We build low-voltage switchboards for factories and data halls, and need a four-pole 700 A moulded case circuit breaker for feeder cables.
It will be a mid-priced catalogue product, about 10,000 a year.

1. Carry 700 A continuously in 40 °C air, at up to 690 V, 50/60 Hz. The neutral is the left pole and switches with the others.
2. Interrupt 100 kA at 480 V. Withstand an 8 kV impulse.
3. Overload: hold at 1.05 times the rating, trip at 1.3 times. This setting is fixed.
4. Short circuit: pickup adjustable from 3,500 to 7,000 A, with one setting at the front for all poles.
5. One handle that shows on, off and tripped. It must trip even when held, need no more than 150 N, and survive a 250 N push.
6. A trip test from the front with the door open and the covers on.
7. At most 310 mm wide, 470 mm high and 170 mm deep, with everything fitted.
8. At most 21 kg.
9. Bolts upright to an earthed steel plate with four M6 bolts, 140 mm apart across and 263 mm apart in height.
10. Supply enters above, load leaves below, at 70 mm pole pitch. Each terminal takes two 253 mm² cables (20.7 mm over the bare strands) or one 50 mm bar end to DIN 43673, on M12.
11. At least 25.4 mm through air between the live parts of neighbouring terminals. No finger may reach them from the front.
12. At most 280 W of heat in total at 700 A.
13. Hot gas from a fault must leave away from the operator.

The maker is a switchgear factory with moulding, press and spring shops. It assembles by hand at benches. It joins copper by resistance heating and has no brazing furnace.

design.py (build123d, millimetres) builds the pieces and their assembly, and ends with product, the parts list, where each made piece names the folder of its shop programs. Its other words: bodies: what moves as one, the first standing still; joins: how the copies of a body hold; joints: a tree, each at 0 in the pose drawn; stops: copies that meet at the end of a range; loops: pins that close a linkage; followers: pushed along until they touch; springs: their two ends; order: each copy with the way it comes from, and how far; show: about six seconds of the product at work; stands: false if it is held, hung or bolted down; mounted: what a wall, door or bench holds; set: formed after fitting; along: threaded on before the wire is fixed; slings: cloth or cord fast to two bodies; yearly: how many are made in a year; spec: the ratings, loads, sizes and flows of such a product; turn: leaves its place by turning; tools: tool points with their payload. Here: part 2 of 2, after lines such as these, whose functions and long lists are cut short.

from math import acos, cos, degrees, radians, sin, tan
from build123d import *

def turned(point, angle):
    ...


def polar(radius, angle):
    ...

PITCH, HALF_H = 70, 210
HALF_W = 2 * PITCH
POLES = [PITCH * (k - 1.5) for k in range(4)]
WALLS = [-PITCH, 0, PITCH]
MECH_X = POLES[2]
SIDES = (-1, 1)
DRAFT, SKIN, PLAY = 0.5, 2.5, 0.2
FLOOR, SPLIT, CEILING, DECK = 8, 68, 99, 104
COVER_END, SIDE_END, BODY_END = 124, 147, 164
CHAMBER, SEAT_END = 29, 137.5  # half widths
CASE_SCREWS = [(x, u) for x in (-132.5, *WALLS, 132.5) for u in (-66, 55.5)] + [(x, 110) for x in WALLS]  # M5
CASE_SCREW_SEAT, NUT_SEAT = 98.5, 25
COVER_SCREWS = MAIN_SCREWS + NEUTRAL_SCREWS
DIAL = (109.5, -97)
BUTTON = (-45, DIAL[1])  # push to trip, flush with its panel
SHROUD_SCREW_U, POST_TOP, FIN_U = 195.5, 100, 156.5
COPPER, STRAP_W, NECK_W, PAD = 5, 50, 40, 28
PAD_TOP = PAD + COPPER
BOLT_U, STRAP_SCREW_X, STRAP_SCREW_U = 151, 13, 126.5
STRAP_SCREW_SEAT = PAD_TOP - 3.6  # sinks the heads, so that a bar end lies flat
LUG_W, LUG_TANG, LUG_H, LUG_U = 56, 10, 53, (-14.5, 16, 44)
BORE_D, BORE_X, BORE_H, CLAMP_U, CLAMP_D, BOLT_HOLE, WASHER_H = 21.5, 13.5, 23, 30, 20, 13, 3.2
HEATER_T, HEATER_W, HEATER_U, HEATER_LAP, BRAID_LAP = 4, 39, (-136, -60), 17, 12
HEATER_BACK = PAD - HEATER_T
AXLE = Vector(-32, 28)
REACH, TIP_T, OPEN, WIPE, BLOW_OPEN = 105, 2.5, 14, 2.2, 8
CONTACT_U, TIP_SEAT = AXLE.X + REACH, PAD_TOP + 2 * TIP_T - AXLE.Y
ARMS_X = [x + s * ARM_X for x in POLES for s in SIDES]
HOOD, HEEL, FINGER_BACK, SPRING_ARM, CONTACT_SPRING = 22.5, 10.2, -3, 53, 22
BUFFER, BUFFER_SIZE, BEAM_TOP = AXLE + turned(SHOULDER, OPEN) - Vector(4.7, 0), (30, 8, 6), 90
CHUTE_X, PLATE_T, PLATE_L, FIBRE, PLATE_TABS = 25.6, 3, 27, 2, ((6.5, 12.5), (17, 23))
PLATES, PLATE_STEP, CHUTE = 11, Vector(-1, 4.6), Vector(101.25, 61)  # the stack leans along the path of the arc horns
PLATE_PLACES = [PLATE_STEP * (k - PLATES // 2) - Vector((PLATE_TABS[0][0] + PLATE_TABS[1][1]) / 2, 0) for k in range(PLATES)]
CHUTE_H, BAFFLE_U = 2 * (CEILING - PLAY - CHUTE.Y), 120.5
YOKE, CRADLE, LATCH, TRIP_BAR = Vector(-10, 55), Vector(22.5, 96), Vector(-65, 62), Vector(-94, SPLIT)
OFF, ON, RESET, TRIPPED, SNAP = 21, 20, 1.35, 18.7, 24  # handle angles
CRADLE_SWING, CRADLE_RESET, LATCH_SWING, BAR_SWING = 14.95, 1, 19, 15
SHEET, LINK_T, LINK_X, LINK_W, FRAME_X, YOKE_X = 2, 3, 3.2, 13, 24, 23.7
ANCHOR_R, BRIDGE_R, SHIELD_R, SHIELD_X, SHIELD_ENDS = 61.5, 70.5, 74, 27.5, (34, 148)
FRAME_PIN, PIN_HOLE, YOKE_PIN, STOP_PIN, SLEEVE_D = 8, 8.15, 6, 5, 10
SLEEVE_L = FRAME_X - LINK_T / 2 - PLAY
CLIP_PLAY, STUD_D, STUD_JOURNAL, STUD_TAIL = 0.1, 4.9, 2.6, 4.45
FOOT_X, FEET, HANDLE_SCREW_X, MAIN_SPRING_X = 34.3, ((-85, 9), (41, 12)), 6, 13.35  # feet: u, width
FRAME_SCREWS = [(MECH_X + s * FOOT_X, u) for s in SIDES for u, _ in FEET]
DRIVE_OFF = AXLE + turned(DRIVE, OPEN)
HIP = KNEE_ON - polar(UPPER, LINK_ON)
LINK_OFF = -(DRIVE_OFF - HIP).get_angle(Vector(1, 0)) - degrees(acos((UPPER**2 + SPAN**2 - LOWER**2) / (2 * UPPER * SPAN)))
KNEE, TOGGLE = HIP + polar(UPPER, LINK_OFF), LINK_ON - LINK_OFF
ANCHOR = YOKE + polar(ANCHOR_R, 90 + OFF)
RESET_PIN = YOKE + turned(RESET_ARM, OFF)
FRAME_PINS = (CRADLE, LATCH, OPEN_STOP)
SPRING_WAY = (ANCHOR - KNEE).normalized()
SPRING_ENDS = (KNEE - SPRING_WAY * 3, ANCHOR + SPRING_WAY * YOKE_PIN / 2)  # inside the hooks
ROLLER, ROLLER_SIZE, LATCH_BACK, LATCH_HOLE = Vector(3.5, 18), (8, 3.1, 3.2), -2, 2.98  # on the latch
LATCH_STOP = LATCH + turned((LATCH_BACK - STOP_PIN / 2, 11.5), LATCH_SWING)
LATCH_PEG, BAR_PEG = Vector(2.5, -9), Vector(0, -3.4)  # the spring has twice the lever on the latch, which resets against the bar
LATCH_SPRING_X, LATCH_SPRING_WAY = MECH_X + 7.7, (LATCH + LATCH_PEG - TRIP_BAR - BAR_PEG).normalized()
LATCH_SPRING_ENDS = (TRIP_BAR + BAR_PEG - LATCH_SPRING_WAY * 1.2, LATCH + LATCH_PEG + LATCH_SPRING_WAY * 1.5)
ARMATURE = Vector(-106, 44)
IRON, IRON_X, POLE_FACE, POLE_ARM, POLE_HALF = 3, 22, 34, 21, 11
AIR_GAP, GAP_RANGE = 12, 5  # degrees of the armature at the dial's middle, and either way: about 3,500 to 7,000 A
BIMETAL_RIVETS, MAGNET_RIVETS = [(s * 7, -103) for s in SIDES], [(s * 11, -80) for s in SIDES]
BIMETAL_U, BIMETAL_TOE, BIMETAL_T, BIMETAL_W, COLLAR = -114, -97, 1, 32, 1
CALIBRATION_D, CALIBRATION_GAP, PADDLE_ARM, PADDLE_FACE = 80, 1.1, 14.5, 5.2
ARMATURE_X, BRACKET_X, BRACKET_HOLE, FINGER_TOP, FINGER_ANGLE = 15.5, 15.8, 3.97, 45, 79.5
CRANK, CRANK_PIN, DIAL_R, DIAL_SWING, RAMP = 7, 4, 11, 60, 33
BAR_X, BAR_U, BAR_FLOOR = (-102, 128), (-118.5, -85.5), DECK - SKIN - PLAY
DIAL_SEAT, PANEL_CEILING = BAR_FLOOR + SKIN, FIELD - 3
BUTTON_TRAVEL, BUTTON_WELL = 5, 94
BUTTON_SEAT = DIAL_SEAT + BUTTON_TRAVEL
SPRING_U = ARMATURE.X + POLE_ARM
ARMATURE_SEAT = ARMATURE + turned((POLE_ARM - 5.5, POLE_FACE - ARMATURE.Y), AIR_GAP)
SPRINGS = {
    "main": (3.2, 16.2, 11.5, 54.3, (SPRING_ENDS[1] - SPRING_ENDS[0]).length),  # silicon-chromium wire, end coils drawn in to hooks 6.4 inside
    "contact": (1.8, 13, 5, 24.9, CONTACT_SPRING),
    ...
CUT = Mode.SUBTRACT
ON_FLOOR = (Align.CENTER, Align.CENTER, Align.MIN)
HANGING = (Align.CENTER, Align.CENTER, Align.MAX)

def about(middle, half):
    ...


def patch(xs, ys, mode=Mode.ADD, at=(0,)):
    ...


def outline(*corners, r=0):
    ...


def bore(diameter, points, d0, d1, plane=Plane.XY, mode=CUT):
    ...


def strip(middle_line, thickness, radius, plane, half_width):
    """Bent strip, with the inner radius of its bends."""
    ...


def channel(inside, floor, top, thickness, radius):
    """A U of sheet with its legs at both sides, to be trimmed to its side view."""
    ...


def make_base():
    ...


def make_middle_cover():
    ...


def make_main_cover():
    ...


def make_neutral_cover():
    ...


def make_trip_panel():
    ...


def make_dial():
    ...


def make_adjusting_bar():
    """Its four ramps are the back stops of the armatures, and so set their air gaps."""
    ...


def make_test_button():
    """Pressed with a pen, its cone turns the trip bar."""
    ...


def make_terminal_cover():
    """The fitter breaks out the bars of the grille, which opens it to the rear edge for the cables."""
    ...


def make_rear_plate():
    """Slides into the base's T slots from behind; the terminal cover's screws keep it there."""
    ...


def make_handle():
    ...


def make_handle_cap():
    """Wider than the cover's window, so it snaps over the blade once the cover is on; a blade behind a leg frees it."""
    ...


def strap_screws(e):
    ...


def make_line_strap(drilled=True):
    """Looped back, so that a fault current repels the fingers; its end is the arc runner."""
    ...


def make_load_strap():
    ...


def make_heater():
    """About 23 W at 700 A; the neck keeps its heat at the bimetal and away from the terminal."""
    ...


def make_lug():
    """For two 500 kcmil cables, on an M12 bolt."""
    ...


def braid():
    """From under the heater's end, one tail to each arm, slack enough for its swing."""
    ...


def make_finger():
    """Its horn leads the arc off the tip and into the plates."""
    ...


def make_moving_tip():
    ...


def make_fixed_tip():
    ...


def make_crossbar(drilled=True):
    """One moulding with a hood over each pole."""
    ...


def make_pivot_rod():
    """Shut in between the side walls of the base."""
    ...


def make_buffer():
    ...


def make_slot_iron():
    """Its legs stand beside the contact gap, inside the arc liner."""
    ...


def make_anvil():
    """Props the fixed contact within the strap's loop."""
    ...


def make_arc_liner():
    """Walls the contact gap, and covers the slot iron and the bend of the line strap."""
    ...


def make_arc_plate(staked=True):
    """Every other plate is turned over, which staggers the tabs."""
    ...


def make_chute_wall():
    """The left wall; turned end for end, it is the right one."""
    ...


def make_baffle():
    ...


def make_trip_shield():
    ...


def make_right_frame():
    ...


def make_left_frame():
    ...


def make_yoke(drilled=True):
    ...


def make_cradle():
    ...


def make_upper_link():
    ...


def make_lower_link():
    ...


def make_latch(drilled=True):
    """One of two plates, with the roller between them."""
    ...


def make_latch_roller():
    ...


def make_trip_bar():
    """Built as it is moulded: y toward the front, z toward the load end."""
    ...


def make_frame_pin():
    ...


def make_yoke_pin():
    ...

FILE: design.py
def make_yoke_stud(riveted=True):
    with BuildPart() as stud:
        Cylinder(FRAME_PIN / 2, STUD_JOURNAL, align=HANGING)
        Cylinder(STUD_D / 2, SHEET if riveted else STUD_TAIL, align=ON_FLOOR)
        if riveted:
            bore(7, [(0, 0)], SHEET, SHEET + 1.2, mode=Mode.ADD)
    return stud.part


def tube(outside, inside, length):
    with BuildPart() as ring:
        Cylinder(outside / 2, length, align=ON_FLOOR)
        bore(inside, [(0, 0)], 0, length)
    return ring.part


def make_sleeve():
    return tube(SLEEVE_D, FRAME_PIN + PLAY, SLEEVE_L)


def make_latch_sleeve():
    return tube(SLEEVE_D, FRAME_PIN + PLAY, SLEEVE_L - LINK_X)


def make_spring(kind):
    wire, outside, _, _, fitted = SPRINGS[kind]
    return tube(outside, outside - 2 * wire, fitted)


# Trip sensors
def make_magnet_yoke():
    with BuildPart() as yoke:
        channel(IRON_X, HEATER_BACK, POLE_FACE, IRON, 2)
        Box(PITCH, 2 * POLE_HALF, 2 * PITCH, mode=Mode.INTERSECT)
        bore(4.2, [(x, u - SPRING_U) for x, u in MAGNET_RIVETS], HEATER_BACK - IRON, HEATER_BACK)
        bore(8.5, [(0, 0)], HEATER_BACK - IRON, HEATER_BACK)
    return yoke.part


def make_armature_bracket(drilled=True):
    """Non-magnetic, like its pin, so that no steel closes round the heater."""
    floor, heel, top = PAD + BIMETAL_T + SHEET, ARMATURE.X - 5.5, ARMATURE.Y + 5.5
    with BuildPart() as bracket:
        x, d = BRACKET_X + SHEET / 2, floor - SHEET / 2
        strip([(-x, top), (-x, d), (x, d), (x, top)], SHEET, SHEET, Plane.XZ.offset(-(heel + BIMETAL_TOE) / 2), (BIMETAL_TOE - heel) / 2)
        bore(4.2, BIMETAL_RIVETS, floor - SHEET, floor)
        if drilled:
            bore(BRACKET_HOLE, [ARMATURE], -CHAMBER, CHAMBER, Plane.YZ)
    return bracket.part


def make_armature():
    face = POLE_FACE - ARMATURE.Y
    with BuildPart() as armature:
        channel(ARMATURE_X - SHEET, face + SHEET, 10, SHEET, 1.5)
        with BuildSketch(Plane.YZ):
            outline((-5.5, -20), (5.5, -20), (5.5, 5.5), (-5.5, 5.5), r=1.5)
        extrude(amount=CHAMBER, both=True, mode=Mode.INTERSECT)
        with BuildSketch(Plane.XY.offset(face)):
            patch(IRON_X + IRON, about(POLE_ARM, POLE_HALF))
            fillet(vertices(), 1)
            patch(9, (0, POLE_ARM))
        extrude(amount=SHEET)
        with BuildSketch(Plane.YZ.offset(ARMATURE_X)):  # the finger between ramp and trip bar
            with Locations(polar(FINGER_TOP / 2, FINGER_ANGLE)):
                SlotCenterToCenter(FINGER_TOP, 6, rotation=FINGER_ANGLE)
        extrude(amount=-SHEET)
        bore(4.15, [(0, 0)], -CHAMBER, CHAMBER, Plane.YZ)
    return armature.part


def make_bimetal():
    """The side that expands more lies on the heater, so the leg bends toward the trip bar; a copper interlayer leads the heat up it."""
    u, d, top = BIMETAL_U - BIMETAL_T / 2, PAD + BIMETAL_T / 2, CALIBRATION_D + 5
    with BuildPart() as bimetal:
        strip([(u, top), (u, d), (BIMETAL_TOE, d)], BIMETAL_T, 1.5, Plane.YZ, BIMETAL_W / 2)
        with BuildSketch(Plane.XZ):
            for s in SIDES:
                outline((s * BIMETAL_W / 2, PAD + 15), (s * BIMETAL_W / 2, top), (s * 6, top))
        extrude(amount=BODY_END, mode=CUT)
        bore(4.2, BIMETAL_RIVETS, PAD, PAD + BIMETAL_T)
        bore(3 + BIMETAL_T, [(0, CALIBRATION_D)], -BIMETAL_U - COLLAR, -BIMETAL_U, Plane.XZ, Mode.ADD)
        bore(3, [(0, CALIBRATION_D)], -BIMETAL_U - COLLAR, BIMETAL_T - BIMETAL_U, Plane.XZ)
    return bimetal.part


# Standard parts
def pan_screw(d, length, head, height, point):
    with BuildPart() as screw:
        with BuildSketch(Plane.XZ):
            outline((0, -length), ((d - point) / 2, -length), (d / 2, point - length), (d / 2, 0), (head / 2, 0), (head / 2, height), (0, height))
            fillet(vertices().group_by(Axis.Y)[-1].sort_by(Axis.X)[-1], 0.35 * d)
        revolve(axis=Axis.Z)
        with BuildSketch(Plane.XY.offset(height)):
            Rectangle(d, d / 5)
            Rectangle(d / 5, d)
        extrude(amount=-d / 2, mode=CUT)
    return screw.part


def socket_screw(d, length, key, head=0):
    with BuildPart() as screw:
        Cylinder(d / 2, length, align=HANGING)
        if head:
            Cylinder(head / 2, d, align=ON_FLOOR)
        with BuildSketch(Plane.XY.offset(d if head else 0)):
            RegularPolygon(key / 2, 6, major_radius=False)
        extrude(amount=-0.4 * d, mode=CUT)
    return screw.part


def hex_nut(d, flats, height, flange=0):
    with BuildPart() as nut:
        with BuildSketch():
            RegularPolygon(flats / 2, 6, major_radius=False)
        extrude(amount=height)
        if flange:
            Cylinder(flange / 2, 0.15 * d, align=ON_FLOOR)
        bore(d, [(0, 0)], 0, height)
    return nut.part


def dowel(d, length):
    with BuildPart() as pin:
        Cylinder(d / 2, length, align=ON_FLOOR)
        chamfer(pin.edges().filter_by(GeomType.CIRCLE), d / 10)
    return pin.part


def e_clip(groove, outside, thickness):
    with BuildPart() as clip:
        with BuildSketch():
            Circle(outside / 2)
            Circle(groove / 2, mode=CUT)
            patch((0, outside), 0.3 * groove, CUT)
        extrude(amount=thickness)
    return clip.part


def solid_rivet(grip):
    with BuildPart() as rivet:
        with BuildSketch(Plane.XZ):
            with BuildLine():
                Polyline((3.5, -grip), (2, -grip), (2, 0), (3.5, 0))
                TangentArc((0, 2.4), (3.5, 0), tangent=(1, 0))
                Line((0, 2.4), (0, -grip - 2.4))
                TangentArc((0, -grip - 2.4), (3.5, -grip), tangent=(1, 0))
            make_face()
        revolve(axis=Axis.Z)
    return rivet.part


def spring_pin(d, length):
    with BuildPart() as pin:
        with BuildSketch():
            Circle(d / 2)
            Circle(0.3 * d, mode=CUT)
            patch((-d, 0), 0.3, CUT)
        extrude(amount=length)
    return pin.part


def grooved_pin():
    with BuildPart() as pin:
        with BuildSketch(Plane.XZ):
            with BuildLine():
                TangentArc((0, 1.8), (2.6, 0), tangent=(1, 0))
                Polyline((2.6, 0), (1.5, 0), (1.5, -15.2), (1.1, -16), (0, -16), (0, 1.8))
            make_face()
        revolve(axis=Axis.Z)
    return pin.part


def conical_washer():
    """As tightened; it is 3.95 high when free."""
    with BuildPart() as disc:
        with BuildSketch(Plane.XZ):
            outline((14.5, 0), (14.5, 3), (6.5, WASHER_H), (6.5, WASHER_H - 3))
        revolve(axis=Axis.Z)
    return disc.part


# Places: the breaker stands upright on its load end
UPRIGHT = Pos(0, 0, HALF_H) * Rot(90, 0, 0)
ENDS = [UPRIGHT, UPRIGHT * Rot(0, 0, 180)]
TERMINALS = [end * Pos(x, BOLT_U, PAD_TOP) for end in ENDS for x in POLES]
RIVET_GRIP, RIVET_SEATS = HEATER_T + IRON, ((BIMETAL_RIVETS, PAD + BIMETAL_T + SHEET), (MAGNET_RIVETS, PAD))


def lying(x=0, u=0, d=0, angle=0):
    return UPRIGHT * Pos(x, u, d) * Rot(angle, 0, 0)


def pivoted(x, point, angle=0):
    return lying(x, point.X, point.Y, angle)


def edgewise(x, point, angle=0):
    """For plates on edge, and pins across the poles."""
    return pivoted(x, point, angle) * Plane.YZ.location


def heading(way):
    return Vector(1, 0).get_signed_angle(way, Vector(0, 0, 1))


if __name__ == "__main__":
    screw = pan_screw(4.2, 16, 8, 3.5, 3.4)

    def copies(piece, places):
        return [place * piece for place in places]

    assembly = Compound(children=[
        lying() * make_base(),  # Base-1
        lying() * make_middle_cover(),  # Middle cover-1
        lying() * make_main_cover(),  # Main cover-1
        lying() * make_neutral_cover(),  # Neutral cover-1
        lying() * make_trip_panel(),  # Trip panel-1
        lying(*DIAL, DIAL_SEAT) * make_dial(),  # Dial-1
        lying(*DIAL, DIAL_SEAT + SKIN) * make_spring("dial"),  # Dial spring-1
        lying(d=BAR_FLOOR) * make_adjusting_bar(),  # Adjusting bar-1
        lying(*BUTTON, BUTTON_SEAT) * make_test_button(),  # Test button-1
        lying(*BUTTON, BUTTON_WELL) * make_spring("button"),  # Button spring-1
        *copies(make_terminal_cover(), ENDS),  # Terminal cover
        *copies(make_rear_plate(), ENDS),  # Rear plate
        pivoted(MECH_X, YOKE, OFF) * make_handle(),  # Handle-1
        pivoted(MECH_X, YOKE, OFF) * make_handle_cap(),  # Handle cap-1
        *copies(make_line_strap(), map(lying, POLES)),  # Line strap
        *copies(make_load_strap(), map(lying, POLES)),  # Load strap
        *copies(make_heater(), map(lying, POLES)),  # Heater
        *copies(braid(), map(lying, POLES)),  # Braid
        *copies(make_fixed_tip(), [lying(x, CONTACT_U, PAD_TOP) for x in POLES]),  # Fixed contact
        *copies(make_slot_iron(), [lying(x, CONTACT_U, PAD) for x in POLES]),  # Slot iron
        *copies(make_anvil(), [lying(x, CONTACT_U, FLOOR + COPPER) for x in POLES]),  # Anvil
        *copies(make_arc_liner(), map(lying, POLES)),  # Arc liner
        *copies(make_finger(), [edgewise(x + k * COPPER, AXLE, OPEN) for x in ARMS_X for k in (-1, 0, 1)]),  # Finger
        *copies(make_moving_tip(), [pivoted(x, AXLE, OPEN) * Pos(0, REACH, TIP_SEAT - TIP_T) for x in ARMS_X]),  # Moving contact
        *copies(make_spring("contact"), [pivoted(x, AXLE, OPEN) * Pos(0, SPRING_ARM, FINGER_BACK) for x in ARMS_X]),  # Contact spring
        pivoted(0, AXLE, OPEN) * make_crossbar(),  # Crossbar-1
        edgewise(0, AXLE) * make_pivot_rod(),  # Pivot rod-1
        *copies(make_buffer(), [pivoted(x, BUFFER) for x in POLES]),  # Buffer
        *copies(make_arc_plate(), [pivoted(x, CHUTE + p) * Rot(0, 180 * k, 0) for x in POLES for k, p in enumerate(PLATE_PLACES)]),  # Arc plate
        *copies(make_chute_wall(), [edgewise(x + s * (CHUTE_X + FIBRE / 2), CHUTE, 90 + 90 * s) for x in POLES for s in SIDES]),  # Chute wall
        *copies(make_baffle(), [lying(x, BAFFLE_U, 0, 90) for x in POLES]),  # Baffle
        *copies(make_trip_shield(), [lying(x, -BAFFLE_U, 0, 90) for x in POLES]),  # Trip shield
        lying(MECH_X) * make_left_frame(),  # Left frame-1
        lying(MECH_X) * make_right_frame(),  # Right frame-1
        pivoted(MECH_X, YOKE, OFF) * make_yoke(),  # Yoke-1
        *copies(make_yoke_stud(), [pivoted(MECH_X + s * FRAME_X, YOKE) * Rot(0, s * 90, 0) for s in SIDES]),  # Yoke stud
        *copies(make_yoke_pin(), [edgewise(MECH_X - YOKE_X, p) for p in (ANCHOR, RESET_PIN)]),  # Yoke pin
        *copies(e_clip(5, 11, 0.7), [edgewise(MECH_X + YOKE_X + 2 * PLAY + CLIP_PLAY, p) for p in (ANCHOR, RESET_PIN)]),  # Yoke clip
        *copies(make_frame_pin(), [edgewise(MECH_X - FRAME_X - SHEET, p) for p in FRAME_PINS]),  # Frame pin
        *copies(e_clip(7, 14, 0.9), [edgewise(MECH_X + FRAME_X + SHEET + CLIP_PLAY, p) for p in FRAME_PINS]),  # Frame clip
        edgewise(MECH_X - 27.5, LATCH_STOP) * spring_pin(STOP_PIN, 55),  # Stop pin-1
        *copies(make_sleeve(), [pivoted(MECH_X + s * (FRAME_X - PLAY / 2), CRADLE) * Rot(0, -s * 90, 0) for s in SIDES]),  # Sleeve
        *copies(make_latch_sleeve(), [pivoted(MECH_X + s * (FRAME_X - PLAY / 2), LATCH) * Rot(0, -s * 90, 0) for s in SIDES]),  # Latch sleeve
        edgewise(MECH_X, CRADLE) * make_cradle(),  # Cradle-1
        *copies(make_upper_link(), [edgewise(MECH_X + s * LINK_X, HIP, LINK_OFF) for s in SIDES]),  # Upper link
        edgewise(MECH_X, KNEE, heading(DRIVE_OFF - KNEE)) * make_lower_link(),  # Lower link-1
        edgewise(MECH_X - 5, HIP) * dowel(6, 10),  # Link pin-1
        *copies(dowel(6, 40), [edgewise(MECH_X - 20, p) for p in (KNEE, DRIVE_OFF)]),  # Toggle pin
        *copies(make_spring("main"), [pivoted(MECH_X + s * MAIN_SPRING_X, SPRING_ENDS[0], heading(SPRING_WAY) - 90) for s in SIDES]),  # Main spring
        *copies(make_latch(), [edgewise(MECH_X + s * LINK_X, LATCH) for s in SIDES]),  # Latch
        edgewise(MECH_X - ROLLER_SIZE[2] / 2, LATCH + ROLLER) * make_latch_roller(),  # Latch roller-1
        edgewise(MECH_X - 5, LATCH + ROLLER) * dowel(3, 10),  # Roller pin-1
        edgewise(LATCH_SPRING_X + 2.7, LATCH + LATCH_PEG) * grooved_pin(),  # Latch peg-1
        pivoted(LATCH_SPRING_X, LATCH_SPRING_ENDS[0], heading(LATCH_SPRING_WAY) - 90) * make_spring("latch"),  # Latch spring-1
        pivoted(0, TRIP_BAR, 90) * make_trip_bar(),  # Trip bar-1
        *copies(make_magnet_yoke(), [lying(x, SPRING_U) for x in POLES]),  # Magnet yoke
        *copies(make_armature_bracket(), map(lying, POLES)),  # Armature bracket
        *copies(make_armature(), [pivoted(x, ARMATURE, AIR_GAP) for x in POLES]),  # Armature
        *copies(dowel(4, 40), [edgewise(x - 20, ARMATURE) for x in POLES]),  # Armature pin
        *copies(make_spring("armature"), [lying(x, SPRING_U, FLOOR) for x in POLES]),  # Armature spring
        *copies(make_bimetal(), map(lying, POLES)),  # Bimetal
        *copies(solid_rivet(RIVET_GRIP), [lying(x + dx, u, d) for x in POLES for rivets, d in RIVET_SEATS for dx, u in rivets]),  # Rivet
        *copies(socket_screw(3, 20, 1.5), [lying(x, TRIP_BAR.X - PADDLE_FACE - CALIBRATION_GAP - 20, CALIBRATION_D, 90) for x in POLES]),  # Calibration screw
        *copies(hex_nut(3, 5.5, 2.4), [lying(x, BIMETAL_U - BIMETAL_T, CALIBRATION_D, 90) for x in POLES]),  # Lock nut
        *copies(make_lug(), TERMINALS),  # Lug
        *copies(socket_screw(CLAMP_D, 25, 10), [t * Pos(s * BORE_X, CLAMP_U, LUG_H + 6) for t in TERMINALS for s in SIDES]),  # Cable screw
        *copies(conical_washer(), [t * Pos(0, 0, LUG_TANG) for t in TERMINALS]),  # Conical washer
        *copies(socket_screw(12, 35, 10, 18), [t * Pos(0, 0, LUG_TANG + WASHER_H) for t in TERMINALS]),  # Terminal bolt
        *copies(hex_nut(12, 18, 12, 26), [t * Pos(0, 0, -COPPER) * Rot(180, 0, 0) for t in TERMINALS]),  # Terminal nut
        *copies(pan_screw(4.2, 19, 8, 3.5, 3.4), [lying(x + dx, u, STRAP_SCREW_SEAT) for e in SIDES for x in POLES for dx, u in strap_screws(e)]),  # Strap screw
        *[pivoted(MECH_X + s * HANDLE_SCREW_X, YOKE, OFF + 180) * Pos(0, 0, SHEET - BRIDGE_R) * screw for s in SIDES],  # Handle screw
        *[end * Pos(x, SHROUD_SCREW_U, POST_TOP + SKIN) * screw for end in ENDS for x in WALLS],  # Shroud screw
        *copies(socket_screw(4, 50, 3, 7), [lying(*p, SPLIT + SHEET) for p in FRAME_SCREWS]),  # Frame screw
        *copies(hex_nut(4, 7, 3.2), [lying(*p, NUT_SEAT, 180) * Rot(0, 0, 30) for p in FRAME_SCREWS]),  # Frame nut
        *copies(socket_screw(5, 80, 4, 8.5), [lying(*p, CASE_SCREW_SEAT) for p in CASE_SCREWS]),  # Case screw
        *copies(hex_nut(5, 8, 4.7), [lying(*p, NUT_SEAT, 180) * Rot(0, 0, 30) for p in CASE_SCREWS]),  # Case nut
        *copies(pan_screw(6, 12, 12, 4.6, 0.6), [lying(*p) for p in COVER_SCREWS]),  # Cover screw
        *copies(tube(9, 6, 12), [lying(x, u, d - SKIN, 180) for x, u, d in COVER_SCREWS]),  # Cover insert
    ])


def at(x, point):
    return list(pivoted(x, Vector(point)).position)


def named(piece, count, group=0):
    """The copies of a piece in one of several like groups."""
    return [f"{piece}-{group * count + k + 1}" for k in range(count)]


def put(names, way, travel=120):
    return {"put": [names] if isinstance(names, str) else names, "from": way, "travel": travel}


def group(name, first, *steps):
    return {"group": name, "steps": [{"put": [first]}, *steps]}


def hinge(name, on, point, axis, x=MECH_X, **more):
    return {"name": name, "type": "hinge", "on": on, "moves": name, "at": at(x, point), "axis": axis, **more}


def made(material, finish, *names):
    return {n: {"folder": n.lower().replace(" ", "_"), "material": material, "finish": finish} for n in names}


def tilted(angle):
    """The way out of the front, turned about the poles' axis."""
    way = polar(1, 90 + angle)
    return [0, -way.Y, way.X]


FRONT, BACK, LEFT, RIGHT, TOP, BOTTOM = [0, -1, 0], [0, 1, 0], [-1, 0, 0], [1, 0, 0], [0, 0, 1], [0, 0, -1]
BLUE_GREY, DARK_GREY, PANEL_GREY = "#6b7d8c plastic", "#47484a plastic", "#66696e plastic"
EACH_POLE, EACH_ARM = list(enumerate(POLES, 1)), list(enumerate(ARMS_X, 1))


def pole_steps(n):
    """Heater, contact arms, trip sensors, line strap and arc chute of one pole."""
    arms = (2 * n - 1, 2 * n)
    return [
        *[group(f"arm {a}", f"Moving contact-{a}", *[put(finger, tilted(OPEN)) for finger in named("Finger", 3, a - 1)]) for a in arms],
        group(f"heater {n}", f"Heater-{n}", put(f"Load strap-{n}", FRONT), put(f"Braid-{n}", BACK), *[put(f"@arm {a}", FRONT) for a in arms]),
        group(f"pole {n}", f"@heater {n}", put(f"Magnet yoke-{n}", BACK), put(f"Bimetal-{n}", FRONT), put(f"Armature bracket-{n}", FRONT),
              put(named("Rivet", 4, n - 1), FRONT), put(f"Armature-{n}", FRONT), put(f"Armature pin-{n}", LEFT)),
        group(f"line {n}", f"Line strap-{n}", put(f"Fixed contact-{n}", FRONT),
              {**put(f"Slot iron-{n}", LEFT), "turn": {"at": at(0, (CONTACT_U - 7, PAD)), "axis": LEFT, "angle": 90}}, put(f"Anvil-{n}", LEFT)),
        group(f"chute {n}", f"Chute wall-{2 * n - 1}", put(named("Arc plate", PLATES, n - 1), RIGHT), put(f"Chute wall-{2 * n}", RIGHT)),
    ]


def bought(name, material, finish, grams, **more):
    return {"bought": name, "material": material, "finish": finish, "grams": grams, **more}


def thread(male, d, pitch, length):
    return {"male": male, "d": d, "pitch": pitch, "from": [0, 0, 0], "to": [0, 0, length]}


product = {
    "name": "Four-pole 700 A moulded case circuit breaker",
    "yearly": 10000,
    "pieces": {
        **made("BMC", DARK_GREY, "Base", "Middle cover", "Crossbar", "Trip bar", "Arc liner"),
        **made("BMC", PANEL_GREY, "Test button"),
        **made("PC-ABS V0", BLUE_GREY, "Main cover", "Neutral cover", "Terminal cover"),
        **made("PC-ABS V0", DARK_GREY, "Rear plate"),
        **made("PC-ABS V0", PANEL_GREY, "Trip panel"),
        **made("PC-ABS V0", "#e6e6e3 plastic", "Handle cap"),
        **made("PA6-GF30 V0", "#202022 plastic", "Handle"),
        **made("PBT-GF30 V0", DARK_GREY, "Dial", "Adjusting bar"),
        **made("copper ETP", "silver", "Line strap", "Load strap", "Finger"),
        **made("phosphor bronze", "silver", "Heater"),
        **made("silver contact AgSnO2", "silver", "Fixed contact", "Moving contact"),
        **made("aluminium 6101-T6", "tin", "Lug"),
        **made("G10 laminate", "#9aa66b plastic", "Anvil"),
        **made("pultruded GRP", "#9aa66b plastic", "Pivot rod"),
        **made("rubber HNBR", "black rubber", "Buffer"),
        **made("vulcanised fibre", "#a8433a plastic", "Chute wall", "Baffle", "Trip shield"),
        **made("steel DC01", "#3f6b4a paint", "Slot iron"),
        **made("structural steel S355", "zinc steel", "Left frame", "Right frame"),
        **made("case-hardening steel 16MnCr5", "blackened steel", "Yoke", "Latch roller"),
        **made("steel DC01", "zinc steel", "Upper link", "Magnet yoke", "Armature"),
        **made("alloy steel 42CrMo4", "blackened steel", "Cradle", "Latch", "Lower link"),
        **made("bolt steel 23MnB4", "zinc steel", "Frame pin", "Yoke pin"),
        **made("stainless steel 304", "stainless steel", "Sleeve", "Latch sleeve", "Armature bracket"),
        **made("bimetal strip steel", "steel", "Bimetal"),
        **made("spring steel", "steel", "Main spring", "Contact spring", "Armature spring", "Latch spring", "Dial spring", "Button spring"),
        "Arc plate": {"folder": "arc_plate", "material": "steel DC01", "finish": "nickel", "set": True},
        "Yoke stud": {"folder": "yoke_stud", "material": "cold-heading steel C10C", "finish": "zinc steel", "set": True},
        **{n: {"bought": size, "finish": "blackened steel"} for n, size in {
            "Strap screw": "TAPPING 4.2x19", "Handle screw": "TAPPING 4.2x16", "Shroud screw": "TAPPING 4.2x16", "Cover screw": "ISO7045 M6x12"}.items()},
        **{n: {"bought": size} for n, size in {
            "Case screw": "ISO4762 M5x80", "Case nut": "ISO4032 M5", "Frame screw": "ISO4762 M4x50", "Frame nut": "ISO4032 M4",
            "Terminal bolt": "ISO4762 M12x35", "Cable screw": "ISO4026 M20x25", "Calibration screw": "ISO4026 M3x20", "Lock nut": "ISO4032 M3",
            "Rivet": f"RIVET 4x{RIVET_GRIP}", "Link pin": "ISO2338 6x10", "Yoke clip": "DIN6799 5", "Frame clip": "DIN6799 7"}.items()},
        "Terminal nut": bought("flange nut M12, smooth, class 8, zinc plated, DIN 6923", "steel, class 8", "zinc steel", 22.3, threads=[thread(False, 12, 1.75, 12)]),
        "Cover insert": bought("self-tapping threaded insert M6, outside 9 x 1, 12 long", "mild steel", "zinc steel", 3, threads=[thread(False, 6, 1, 12), thread(True, 9, -1, 12)]),
        "Braid": bought("flexible copper braid of 0.1 wires, 2 x 95 mm2, 66 long, with compacted ends", "copper ETP", "copper", 112, flexible=True),
        "Toggle pin": bought("hardened dowel pin ISO 8734, 6 x 40", "bearing steel 100Cr6", "bright steel", 9),
        "Roller pin": bought("hardened dowel pin ISO 8734, 3 x 10", "bearing steel 100Cr6", "bright steel", 0.55),
        "Armature pin": bought("dowel pin ISO 2338, 4 x 40, stainless A2", "stainless steel 304", "stainless steel", 4),
        "Stop pin": bought("slotted spring pin ISO 8752, 5 x 55", "spring steel", "blackened steel", 5.2),
        "Latch peg": bought("grooved pin 3 x 16, round head, steel, ISO 8746", "mild steel", "zinc steel", 1),
        "Conical washer": bought("conical spring washer DIN 6796 M12, 29 x 13 x 3", "spring steel", "blackened steel", 12),
    },
    "bodies": {
        "case": ["Base-1"],
        "handle": ["Yoke-1", "Handle-1", "Handle cap-1", *named("Handle screw", 2), *named("Yoke pin", 2), *named("Yoke clip", 2)],
        "crossbar": ["Crossbar-1", "Pivot rod-1"],
        "cradle": ["Cradle-1"],
        "upper link": [*named("Upper link", 2), "Link pin-1", "Toggle pin-1"],
        "lower link": ["Lower link-1", "Toggle pin-2"],
        "latch": [*named("Latch", 2), "Roller pin-1", "Latch peg-1"],
        "roller": ["Latch roller-1"],
        "trip bar": ["Trip bar-1"],
        "test button": ["Test button-1"],
        "dial": ["Dial-1"],
        "adjusting bar": ["Adjusting bar-1"],
        **{f"arm {a}": [*named("Finger", 3, a - 1), f"Moving contact-{a}"] for a, _ in EACH_ARM},
        **{f"armature {n}": [f"Armature-{n}"] for n, _ in EACH_POLE},
    },
    "joins": [  # copper and tips are brazed by resistance heating, not in a furnace
        *[[f, p, "braze"] for a, _ in EACH_ARM for f in named("Finger", 3, a - 1) for p in (f"Moving contact-{a}", f"Braid-{(a + 1) // 2}")],
        *[[p, f"Heater-{n}", "braze"] for n, _ in EACH_POLE for p in (f"Load strap-{n}", f"Braid-{n}")],
        *[[f"{piece}-{n}", f"Line strap-{n}", how] for n, _ in EACH_POLE for piece, how in (("Fixed contact", "braze"), ("Slot iron", "glue"), ("Anvil", "glue"))],
        *[[f"Armature pin-{n}", f"Armature bracket-{n}", "press"] for n, _ in EACH_POLE],
        *[[buffer, "Middle cover-1", "glue"] for buffer in named("Buffer", 4)],
        *[[p, wall, "stake"] for n in range(4) for p in named("Arc plate", PLATES, n) for wall in named("Chute wall", 2, n)],
        *[[pin, link, "press"] for pin in ("Link pin-1", "Toggle pin-1") for link in named("Upper link", 2)],
        *[[pin, plate, "press"] for pin in ("Roller pin-1", "Latch peg-1") for plate in named("Latch", 2)],
        ["Toggle pin-2", "Lower link-1", "press"], ["Stop pin-1", "Left frame-1", "press"], ["Stop pin-1", "Right frame-1", "press"],
        ["Yoke stud-1", "Left frame-1", "stake"], ["Yoke stud-2", "Right frame-1", "stake"], ["Handle cap-1", "Handle-1", "snap"],
    ],
    "slings": [[f"Braid-{n}", f"arm {2 * n - 1}", f"arm {2 * n}"] for n, _ in EACH_POLE],  # its root stays with the case
    "joints": [
        hinge("handle", "case", YOKE, LEFT, range=[-RESET, OFF + ON], after={"cradle": -CRADLE_RESET, "crossbar": 0}),
        hinge("crossbar", "case", AXLE, LEFT, range=[0, OPEN + WIPE], after={"handle": OFF + ON, "cradle": 0}),
        {"name": "test button", "type": "slide", "on": "case", "moves": "test button", "at": at(BUTTON[0], (BUTTON[1], BUTTON_SEAT)), "axis": BACK, "range": [0, BUTTON_TRAVEL]},
        hinge("trip bar", "case", TRIP_BAR, LEFT, range=[0, BAR_SWING]),
        hinge("latch", "case", LATCH, RIGHT, range=[0, LATCH_SWING], after={"test button": BUTTON_TRAVEL}),
        hinge("roller", "latch", LATCH + ROLLER, RIGHT),
        hinge("cradle", "case", CRADLE, LEFT, range=[-CRADLE_RESET, CRADLE_SWING], after={"test button": BUTTON_TRAVEL, "latch": LATCH_SWING, "handle": TRIPPED, "crossbar": 0}),
        hinge("upper link", "cradle", HIP, RIGHT, range=[0, TOGGLE], after={"handle": OFF + ON, "cradle": 0}),
        hinge("lower link", "upper link", KNEE, RIGHT),
        *[hinge(f"arm {a}", "crossbar", AXLE, RIGHT, x, range=[0, BLOW_OPEN]) for a, x in EACH_ARM],  # a current limiter's arms blow right open
        *[hinge(f"armature {n}", "case", ARMATURE, LEFT, x, range=[-GAP_RANGE, AIR_GAP]) for n, x in EACH_POLE],
        hinge("dial", "case", (DIAL[1], DIAL_SEAT), BACK, DIAL[0], range=[-DIAL_SWING, DIAL_SWING], holds_by=["Dial spring-1", "Dial-1"]),
        {"name": "adjusting bar", "type": "slide", "on": "case", "moves": "adjusting bar", "at": at(DIAL[0], (DIAL[1], BAR_FLOOR)), "axis": RIGHT},
    ],
    "loops": [
        {"between": ["lower link", "crossbar"], "at": at(MECH_X, DRIVE_OFF), "axis": RIGHT},
        {"between": ["adjusting bar", "dial"], "type": "slot", "at": at(DIAL[0], (DIAL[1] + CRANK, DIAL_SEAT - 1)), "axis": BACK, "along": TOP},
    ],
    "followers": [
        *[{"joint": f"arm {a}", "between": [f"Moving contact-{a}", f"Fixed contact-{(a + 1) // 2}"], "toward": -1} for a, _ in EACH_ARM],
        *[{"joint": f"armature {n}", "between": [f"Armature-{n}", "Adjusting bar-1"], "toward": -1} for n, _ in EACH_POLE],
        {"joint": "trip bar", "between": ["Trip bar-1", "Test button-1"], "toward": -1},
    ],
    "stops": [
        {"joint": "handle", "at": -RESET, "between": ["Yoke-1", "Latch sleeve-1"]},
        {"joint": "handle", "at": OFF + ON, "between": ["Yoke-1", "Sleeve-1"]},
        {"joint": "upper link", "at": 0, "between": ["Finger-14", "Buffer-3"]},
        {"joint": "upper link", "at": TOGGLE, "between": ["Upper link-1", "Sleeve-1"]},
        {"joint": "latch", "at": LATCH_SWING, "between": ["Latch-1", "Stop pin-1"]},
        {"joint": "trip bar", "at": 0, "between": ["Trip bar-1", "Latch-1"]},
        {"joint": "test button", "at": 0, "between": ["Test button-1", "Trip panel-1"]},
        {"joint": "test button", "at": BUTTON_TRAVEL, "between": ["Test button-1", "Adjusting bar-1"]},
        *[{"joint": "dial", "at": s * DIAL_SWING, "between": ["Dial-1", "Adjusting bar-1"]} for s in SIDES],
    ],
    "springs": [
        *[{"copy": f"Main spring-{k}", "from": ["upper link", at(MECH_X + s * MAIN_SPRING_X, SPRING_ENDS[0])],
           "to": ["handle", at(MECH_X + s * MAIN_SPRING_X, SPRING_ENDS[1])]} for k, s in enumerate(SIDES, 1)],
        *[{"copy": f"Contact spring-{a}", "from": [f"arm {a}", at(x, AXLE + turned((SPRING_ARM, FINGER_BACK), OPEN))],
           "to": ["crossbar", at(x, AXLE + turned((SPRING_ARM, FINGER_BACK + CONTACT_SPRING), OPEN))]} for a, x in EACH_ARM],
        *[{"copy": f"Armature spring-{n}", "from": ["case", at(x, (SPRING_U, FLOOR))],
           "to": [f"armature {n}", at(x, (SPRING_U, ARMATURE_SEAT.Y))]} for n, x in EACH_POLE],
        {"copy": "Dial spring-1", "from": ["dial", at(DIAL[0], (DIAL[1], DIAL_SEAT + SKIN))], "to": ["case", at(DIAL[0], (DIAL[1], PANEL_CEILING))]},
        {"copy": "Button spring-1", "from": ["case", at(BUTTON[0], (BUTTON[1], BUTTON_WELL))], "to": ["test button", at(BUTTON[0], (BUTTON[1], BUTTON_SEAT))]},
        {"copy": "Latch spring-1", "from": ["trip bar", at(LATCH_SPRING_X, LATCH_SPRING_ENDS[0])], "to": ["latch", at(LATCH_SPRING_X, LATCH_SPRING_ENDS[1])]},
    ],
    "order": [
        *[step for n, _ in EACH_POLE for step in pole_steps(n)],
        group("left side", "Left frame-1", put("Yoke stud-1", RIGHT)),
        group("right side", "Right frame-1", put("Yoke stud-2", LEFT)),
        group("latch", "Latch-1", put("Roller pin-1", RIGHT), put("Latch roller-1", RIGHT), put("Latch-2", RIGHT), put("Latch peg-1", RIGHT)),
        group("lever", "Yoke-1", put("Handle-1", tilted(OFF)), put(named("Handle screw", 2), tilted(OFF + 180))),
        group("link", "Upper link-1", put(["Link pin-1", "Toggle pin-1"], RIGHT)),
        group("mechanism", "Crossbar-1", put("Lower link-1", tilted(OPEN)), put("Toggle pin-2", RIGHT), put("@link", LEFT), put("Cradle-1", RIGHT), put("Upper link-2", RIGHT),
              put("@latch", BOTTOM), put("Latch spring-1", RIGHT),  # its other end is hooked on once the trip bar is in
              put("@lever", FRONT), put(named("Yoke pin", 2), LEFT), put(named("Yoke clip", 2), BOTTOM, 12), put(named("Main spring", 2), tilted(heading(SPRING_WAY) - 180), 20),
              put(["Sleeve-1", "Latch sleeve-1"], LEFT), put(["Sleeve-2", "Latch sleeve-2"], RIGHT),
              *[{"put": [side], "path": [[s * 8, 0, 0], [0, -120, 0]]} for s, side in zip(SIDES, ("@left side", "@right side"))],
              put([*named("Frame pin", 3), "Stop pin-1"], LEFT), put(named("Frame clip", 3), BOTTOM, 8)),
        group("works", "@mechanism", put(named("Contact spring", 8), tilted(OPEN + 180)), *[put(f"@pole {n}", BACK) for n, _ in EACH_POLE], put("Pivot rod-1", LEFT, 2 * HALF_W)),
        group("cover", "Middle cover-1", put(named("Buffer", 4), BACK), put(named("Cover insert", 6), FRONT)),
        {"put": ["Base-1"]}, put(named("Terminal nut", 8), FRONT), put(named("Armature spring", 4), FRONT),
        *[put(f"@line {n}", FRONT) for n, _ in EACH_POLE], put(named("Arc liner", 4), FRONT), put("@works", FRONT),
        put(named("Strap screw", 16), FRONT), put(named("Frame nut", 4), BACK), put(named("Frame screw", 4), FRONT),
        {**put("Trip bar-1", FRONT), "turn": {"at": at(0, TRIP_BAR), "axis": LEFT, "angle": BAR_SWING}},
        *[put(f"@chute {n}", FRONT) for n, _ in EACH_POLE], put([*named("Baffle", 4), *named("Trip shield", 4)], FRONT), put("@cover", FRONT),
        put(named("Case nut", len(CASE_SCREWS)), BACK), put(named("Case screw", len(CASE_SCREWS)), FRONT),
        put(named("Calibration screw", 4), BOTTOM), put(named("Lock nut", 4), BOTTOM),
        *[put(names, FRONT) for names in (
            "Adjusting bar-1", "Dial-1", "Dial spring-1", "Button spring-1", "Test button-1", "Trip panel-1", "Main cover-1", "Neutral cover-1",
            named("Cover screw", 6), named("Lug", 8), named("Conical washer", 8), named("Terminal bolt", 8), named("Cable screw", 16))],
        put(named("Rear plate", 2), BACK), put(named("Terminal cover", 2), FRONT), put(named("Shroud screw", 6), FRONT), put("Handle cap-1", tilted(OFF), 30),
    ],
    "show": [{"move": move, "seconds": seconds} for move, seconds in (
        ({"dial": DIAL_SWING}, 0.8),
        ({"handle": SNAP}, 1), ({"handle": OFF + ON, "upper link": TOGGLE, "cradle": 0}, 0.3),  # switched on
        ({"test button": BUTTON_TRAVEL}, 0.8), ({"latch": LATCH_SWING}, 0.2), ({"cradle": CRADLE_SWING, "upper link": TOGGLE}, 0.3), ({"handle": TRIPPED}, 0.4),  # tripped
        ({"handle": 12, "cradle": 9.1, "crossbar": 0}, 0.4), ({"handle": 0, "cradle": 0, "crossbar": 0}, 0.6), ({"handle": -RESET, "cradle": -CRADLE_RESET, "upper link": 0}, 0.2),  # reset
        ({"latch": 0}, 0.2), ({"test button": 0}, 0.2), ({"handle": 0, "cradle": 0, "upper link": 0}, 0.4))],
    "stands": False,
    "mounted": ["Base-1"],
    "spec": {"size": [2 * HALF_W, None, 2 * HALF_H], "volts": 690, "amps": 700, "hz": 50, "ka": 100, "bil_kv": 8, "watts_lost": 240, "grams": 18700,  # 100 kA is rated at 480 V
             "hot": dict.fromkeys(named("Heater", 4), 130),  # their hottest spot at 700 A, in air at 40 C
             "swap": {"pull": FRONT, "grip": "Base-1", "release": "four M6 bolts", "live": False, "tools": True},
             "mates": [[f"{strap}-1", mate, at(POLES[0], (e * BOLT_U, PAD_TOP)), FRONT] for strap, e in (("Line strap", 1), ("Load strap", -1)) for mate in ("lug M12", "bar end 50")],
             "loads": [{"joint": "handle", "newtons": 250}]},
}
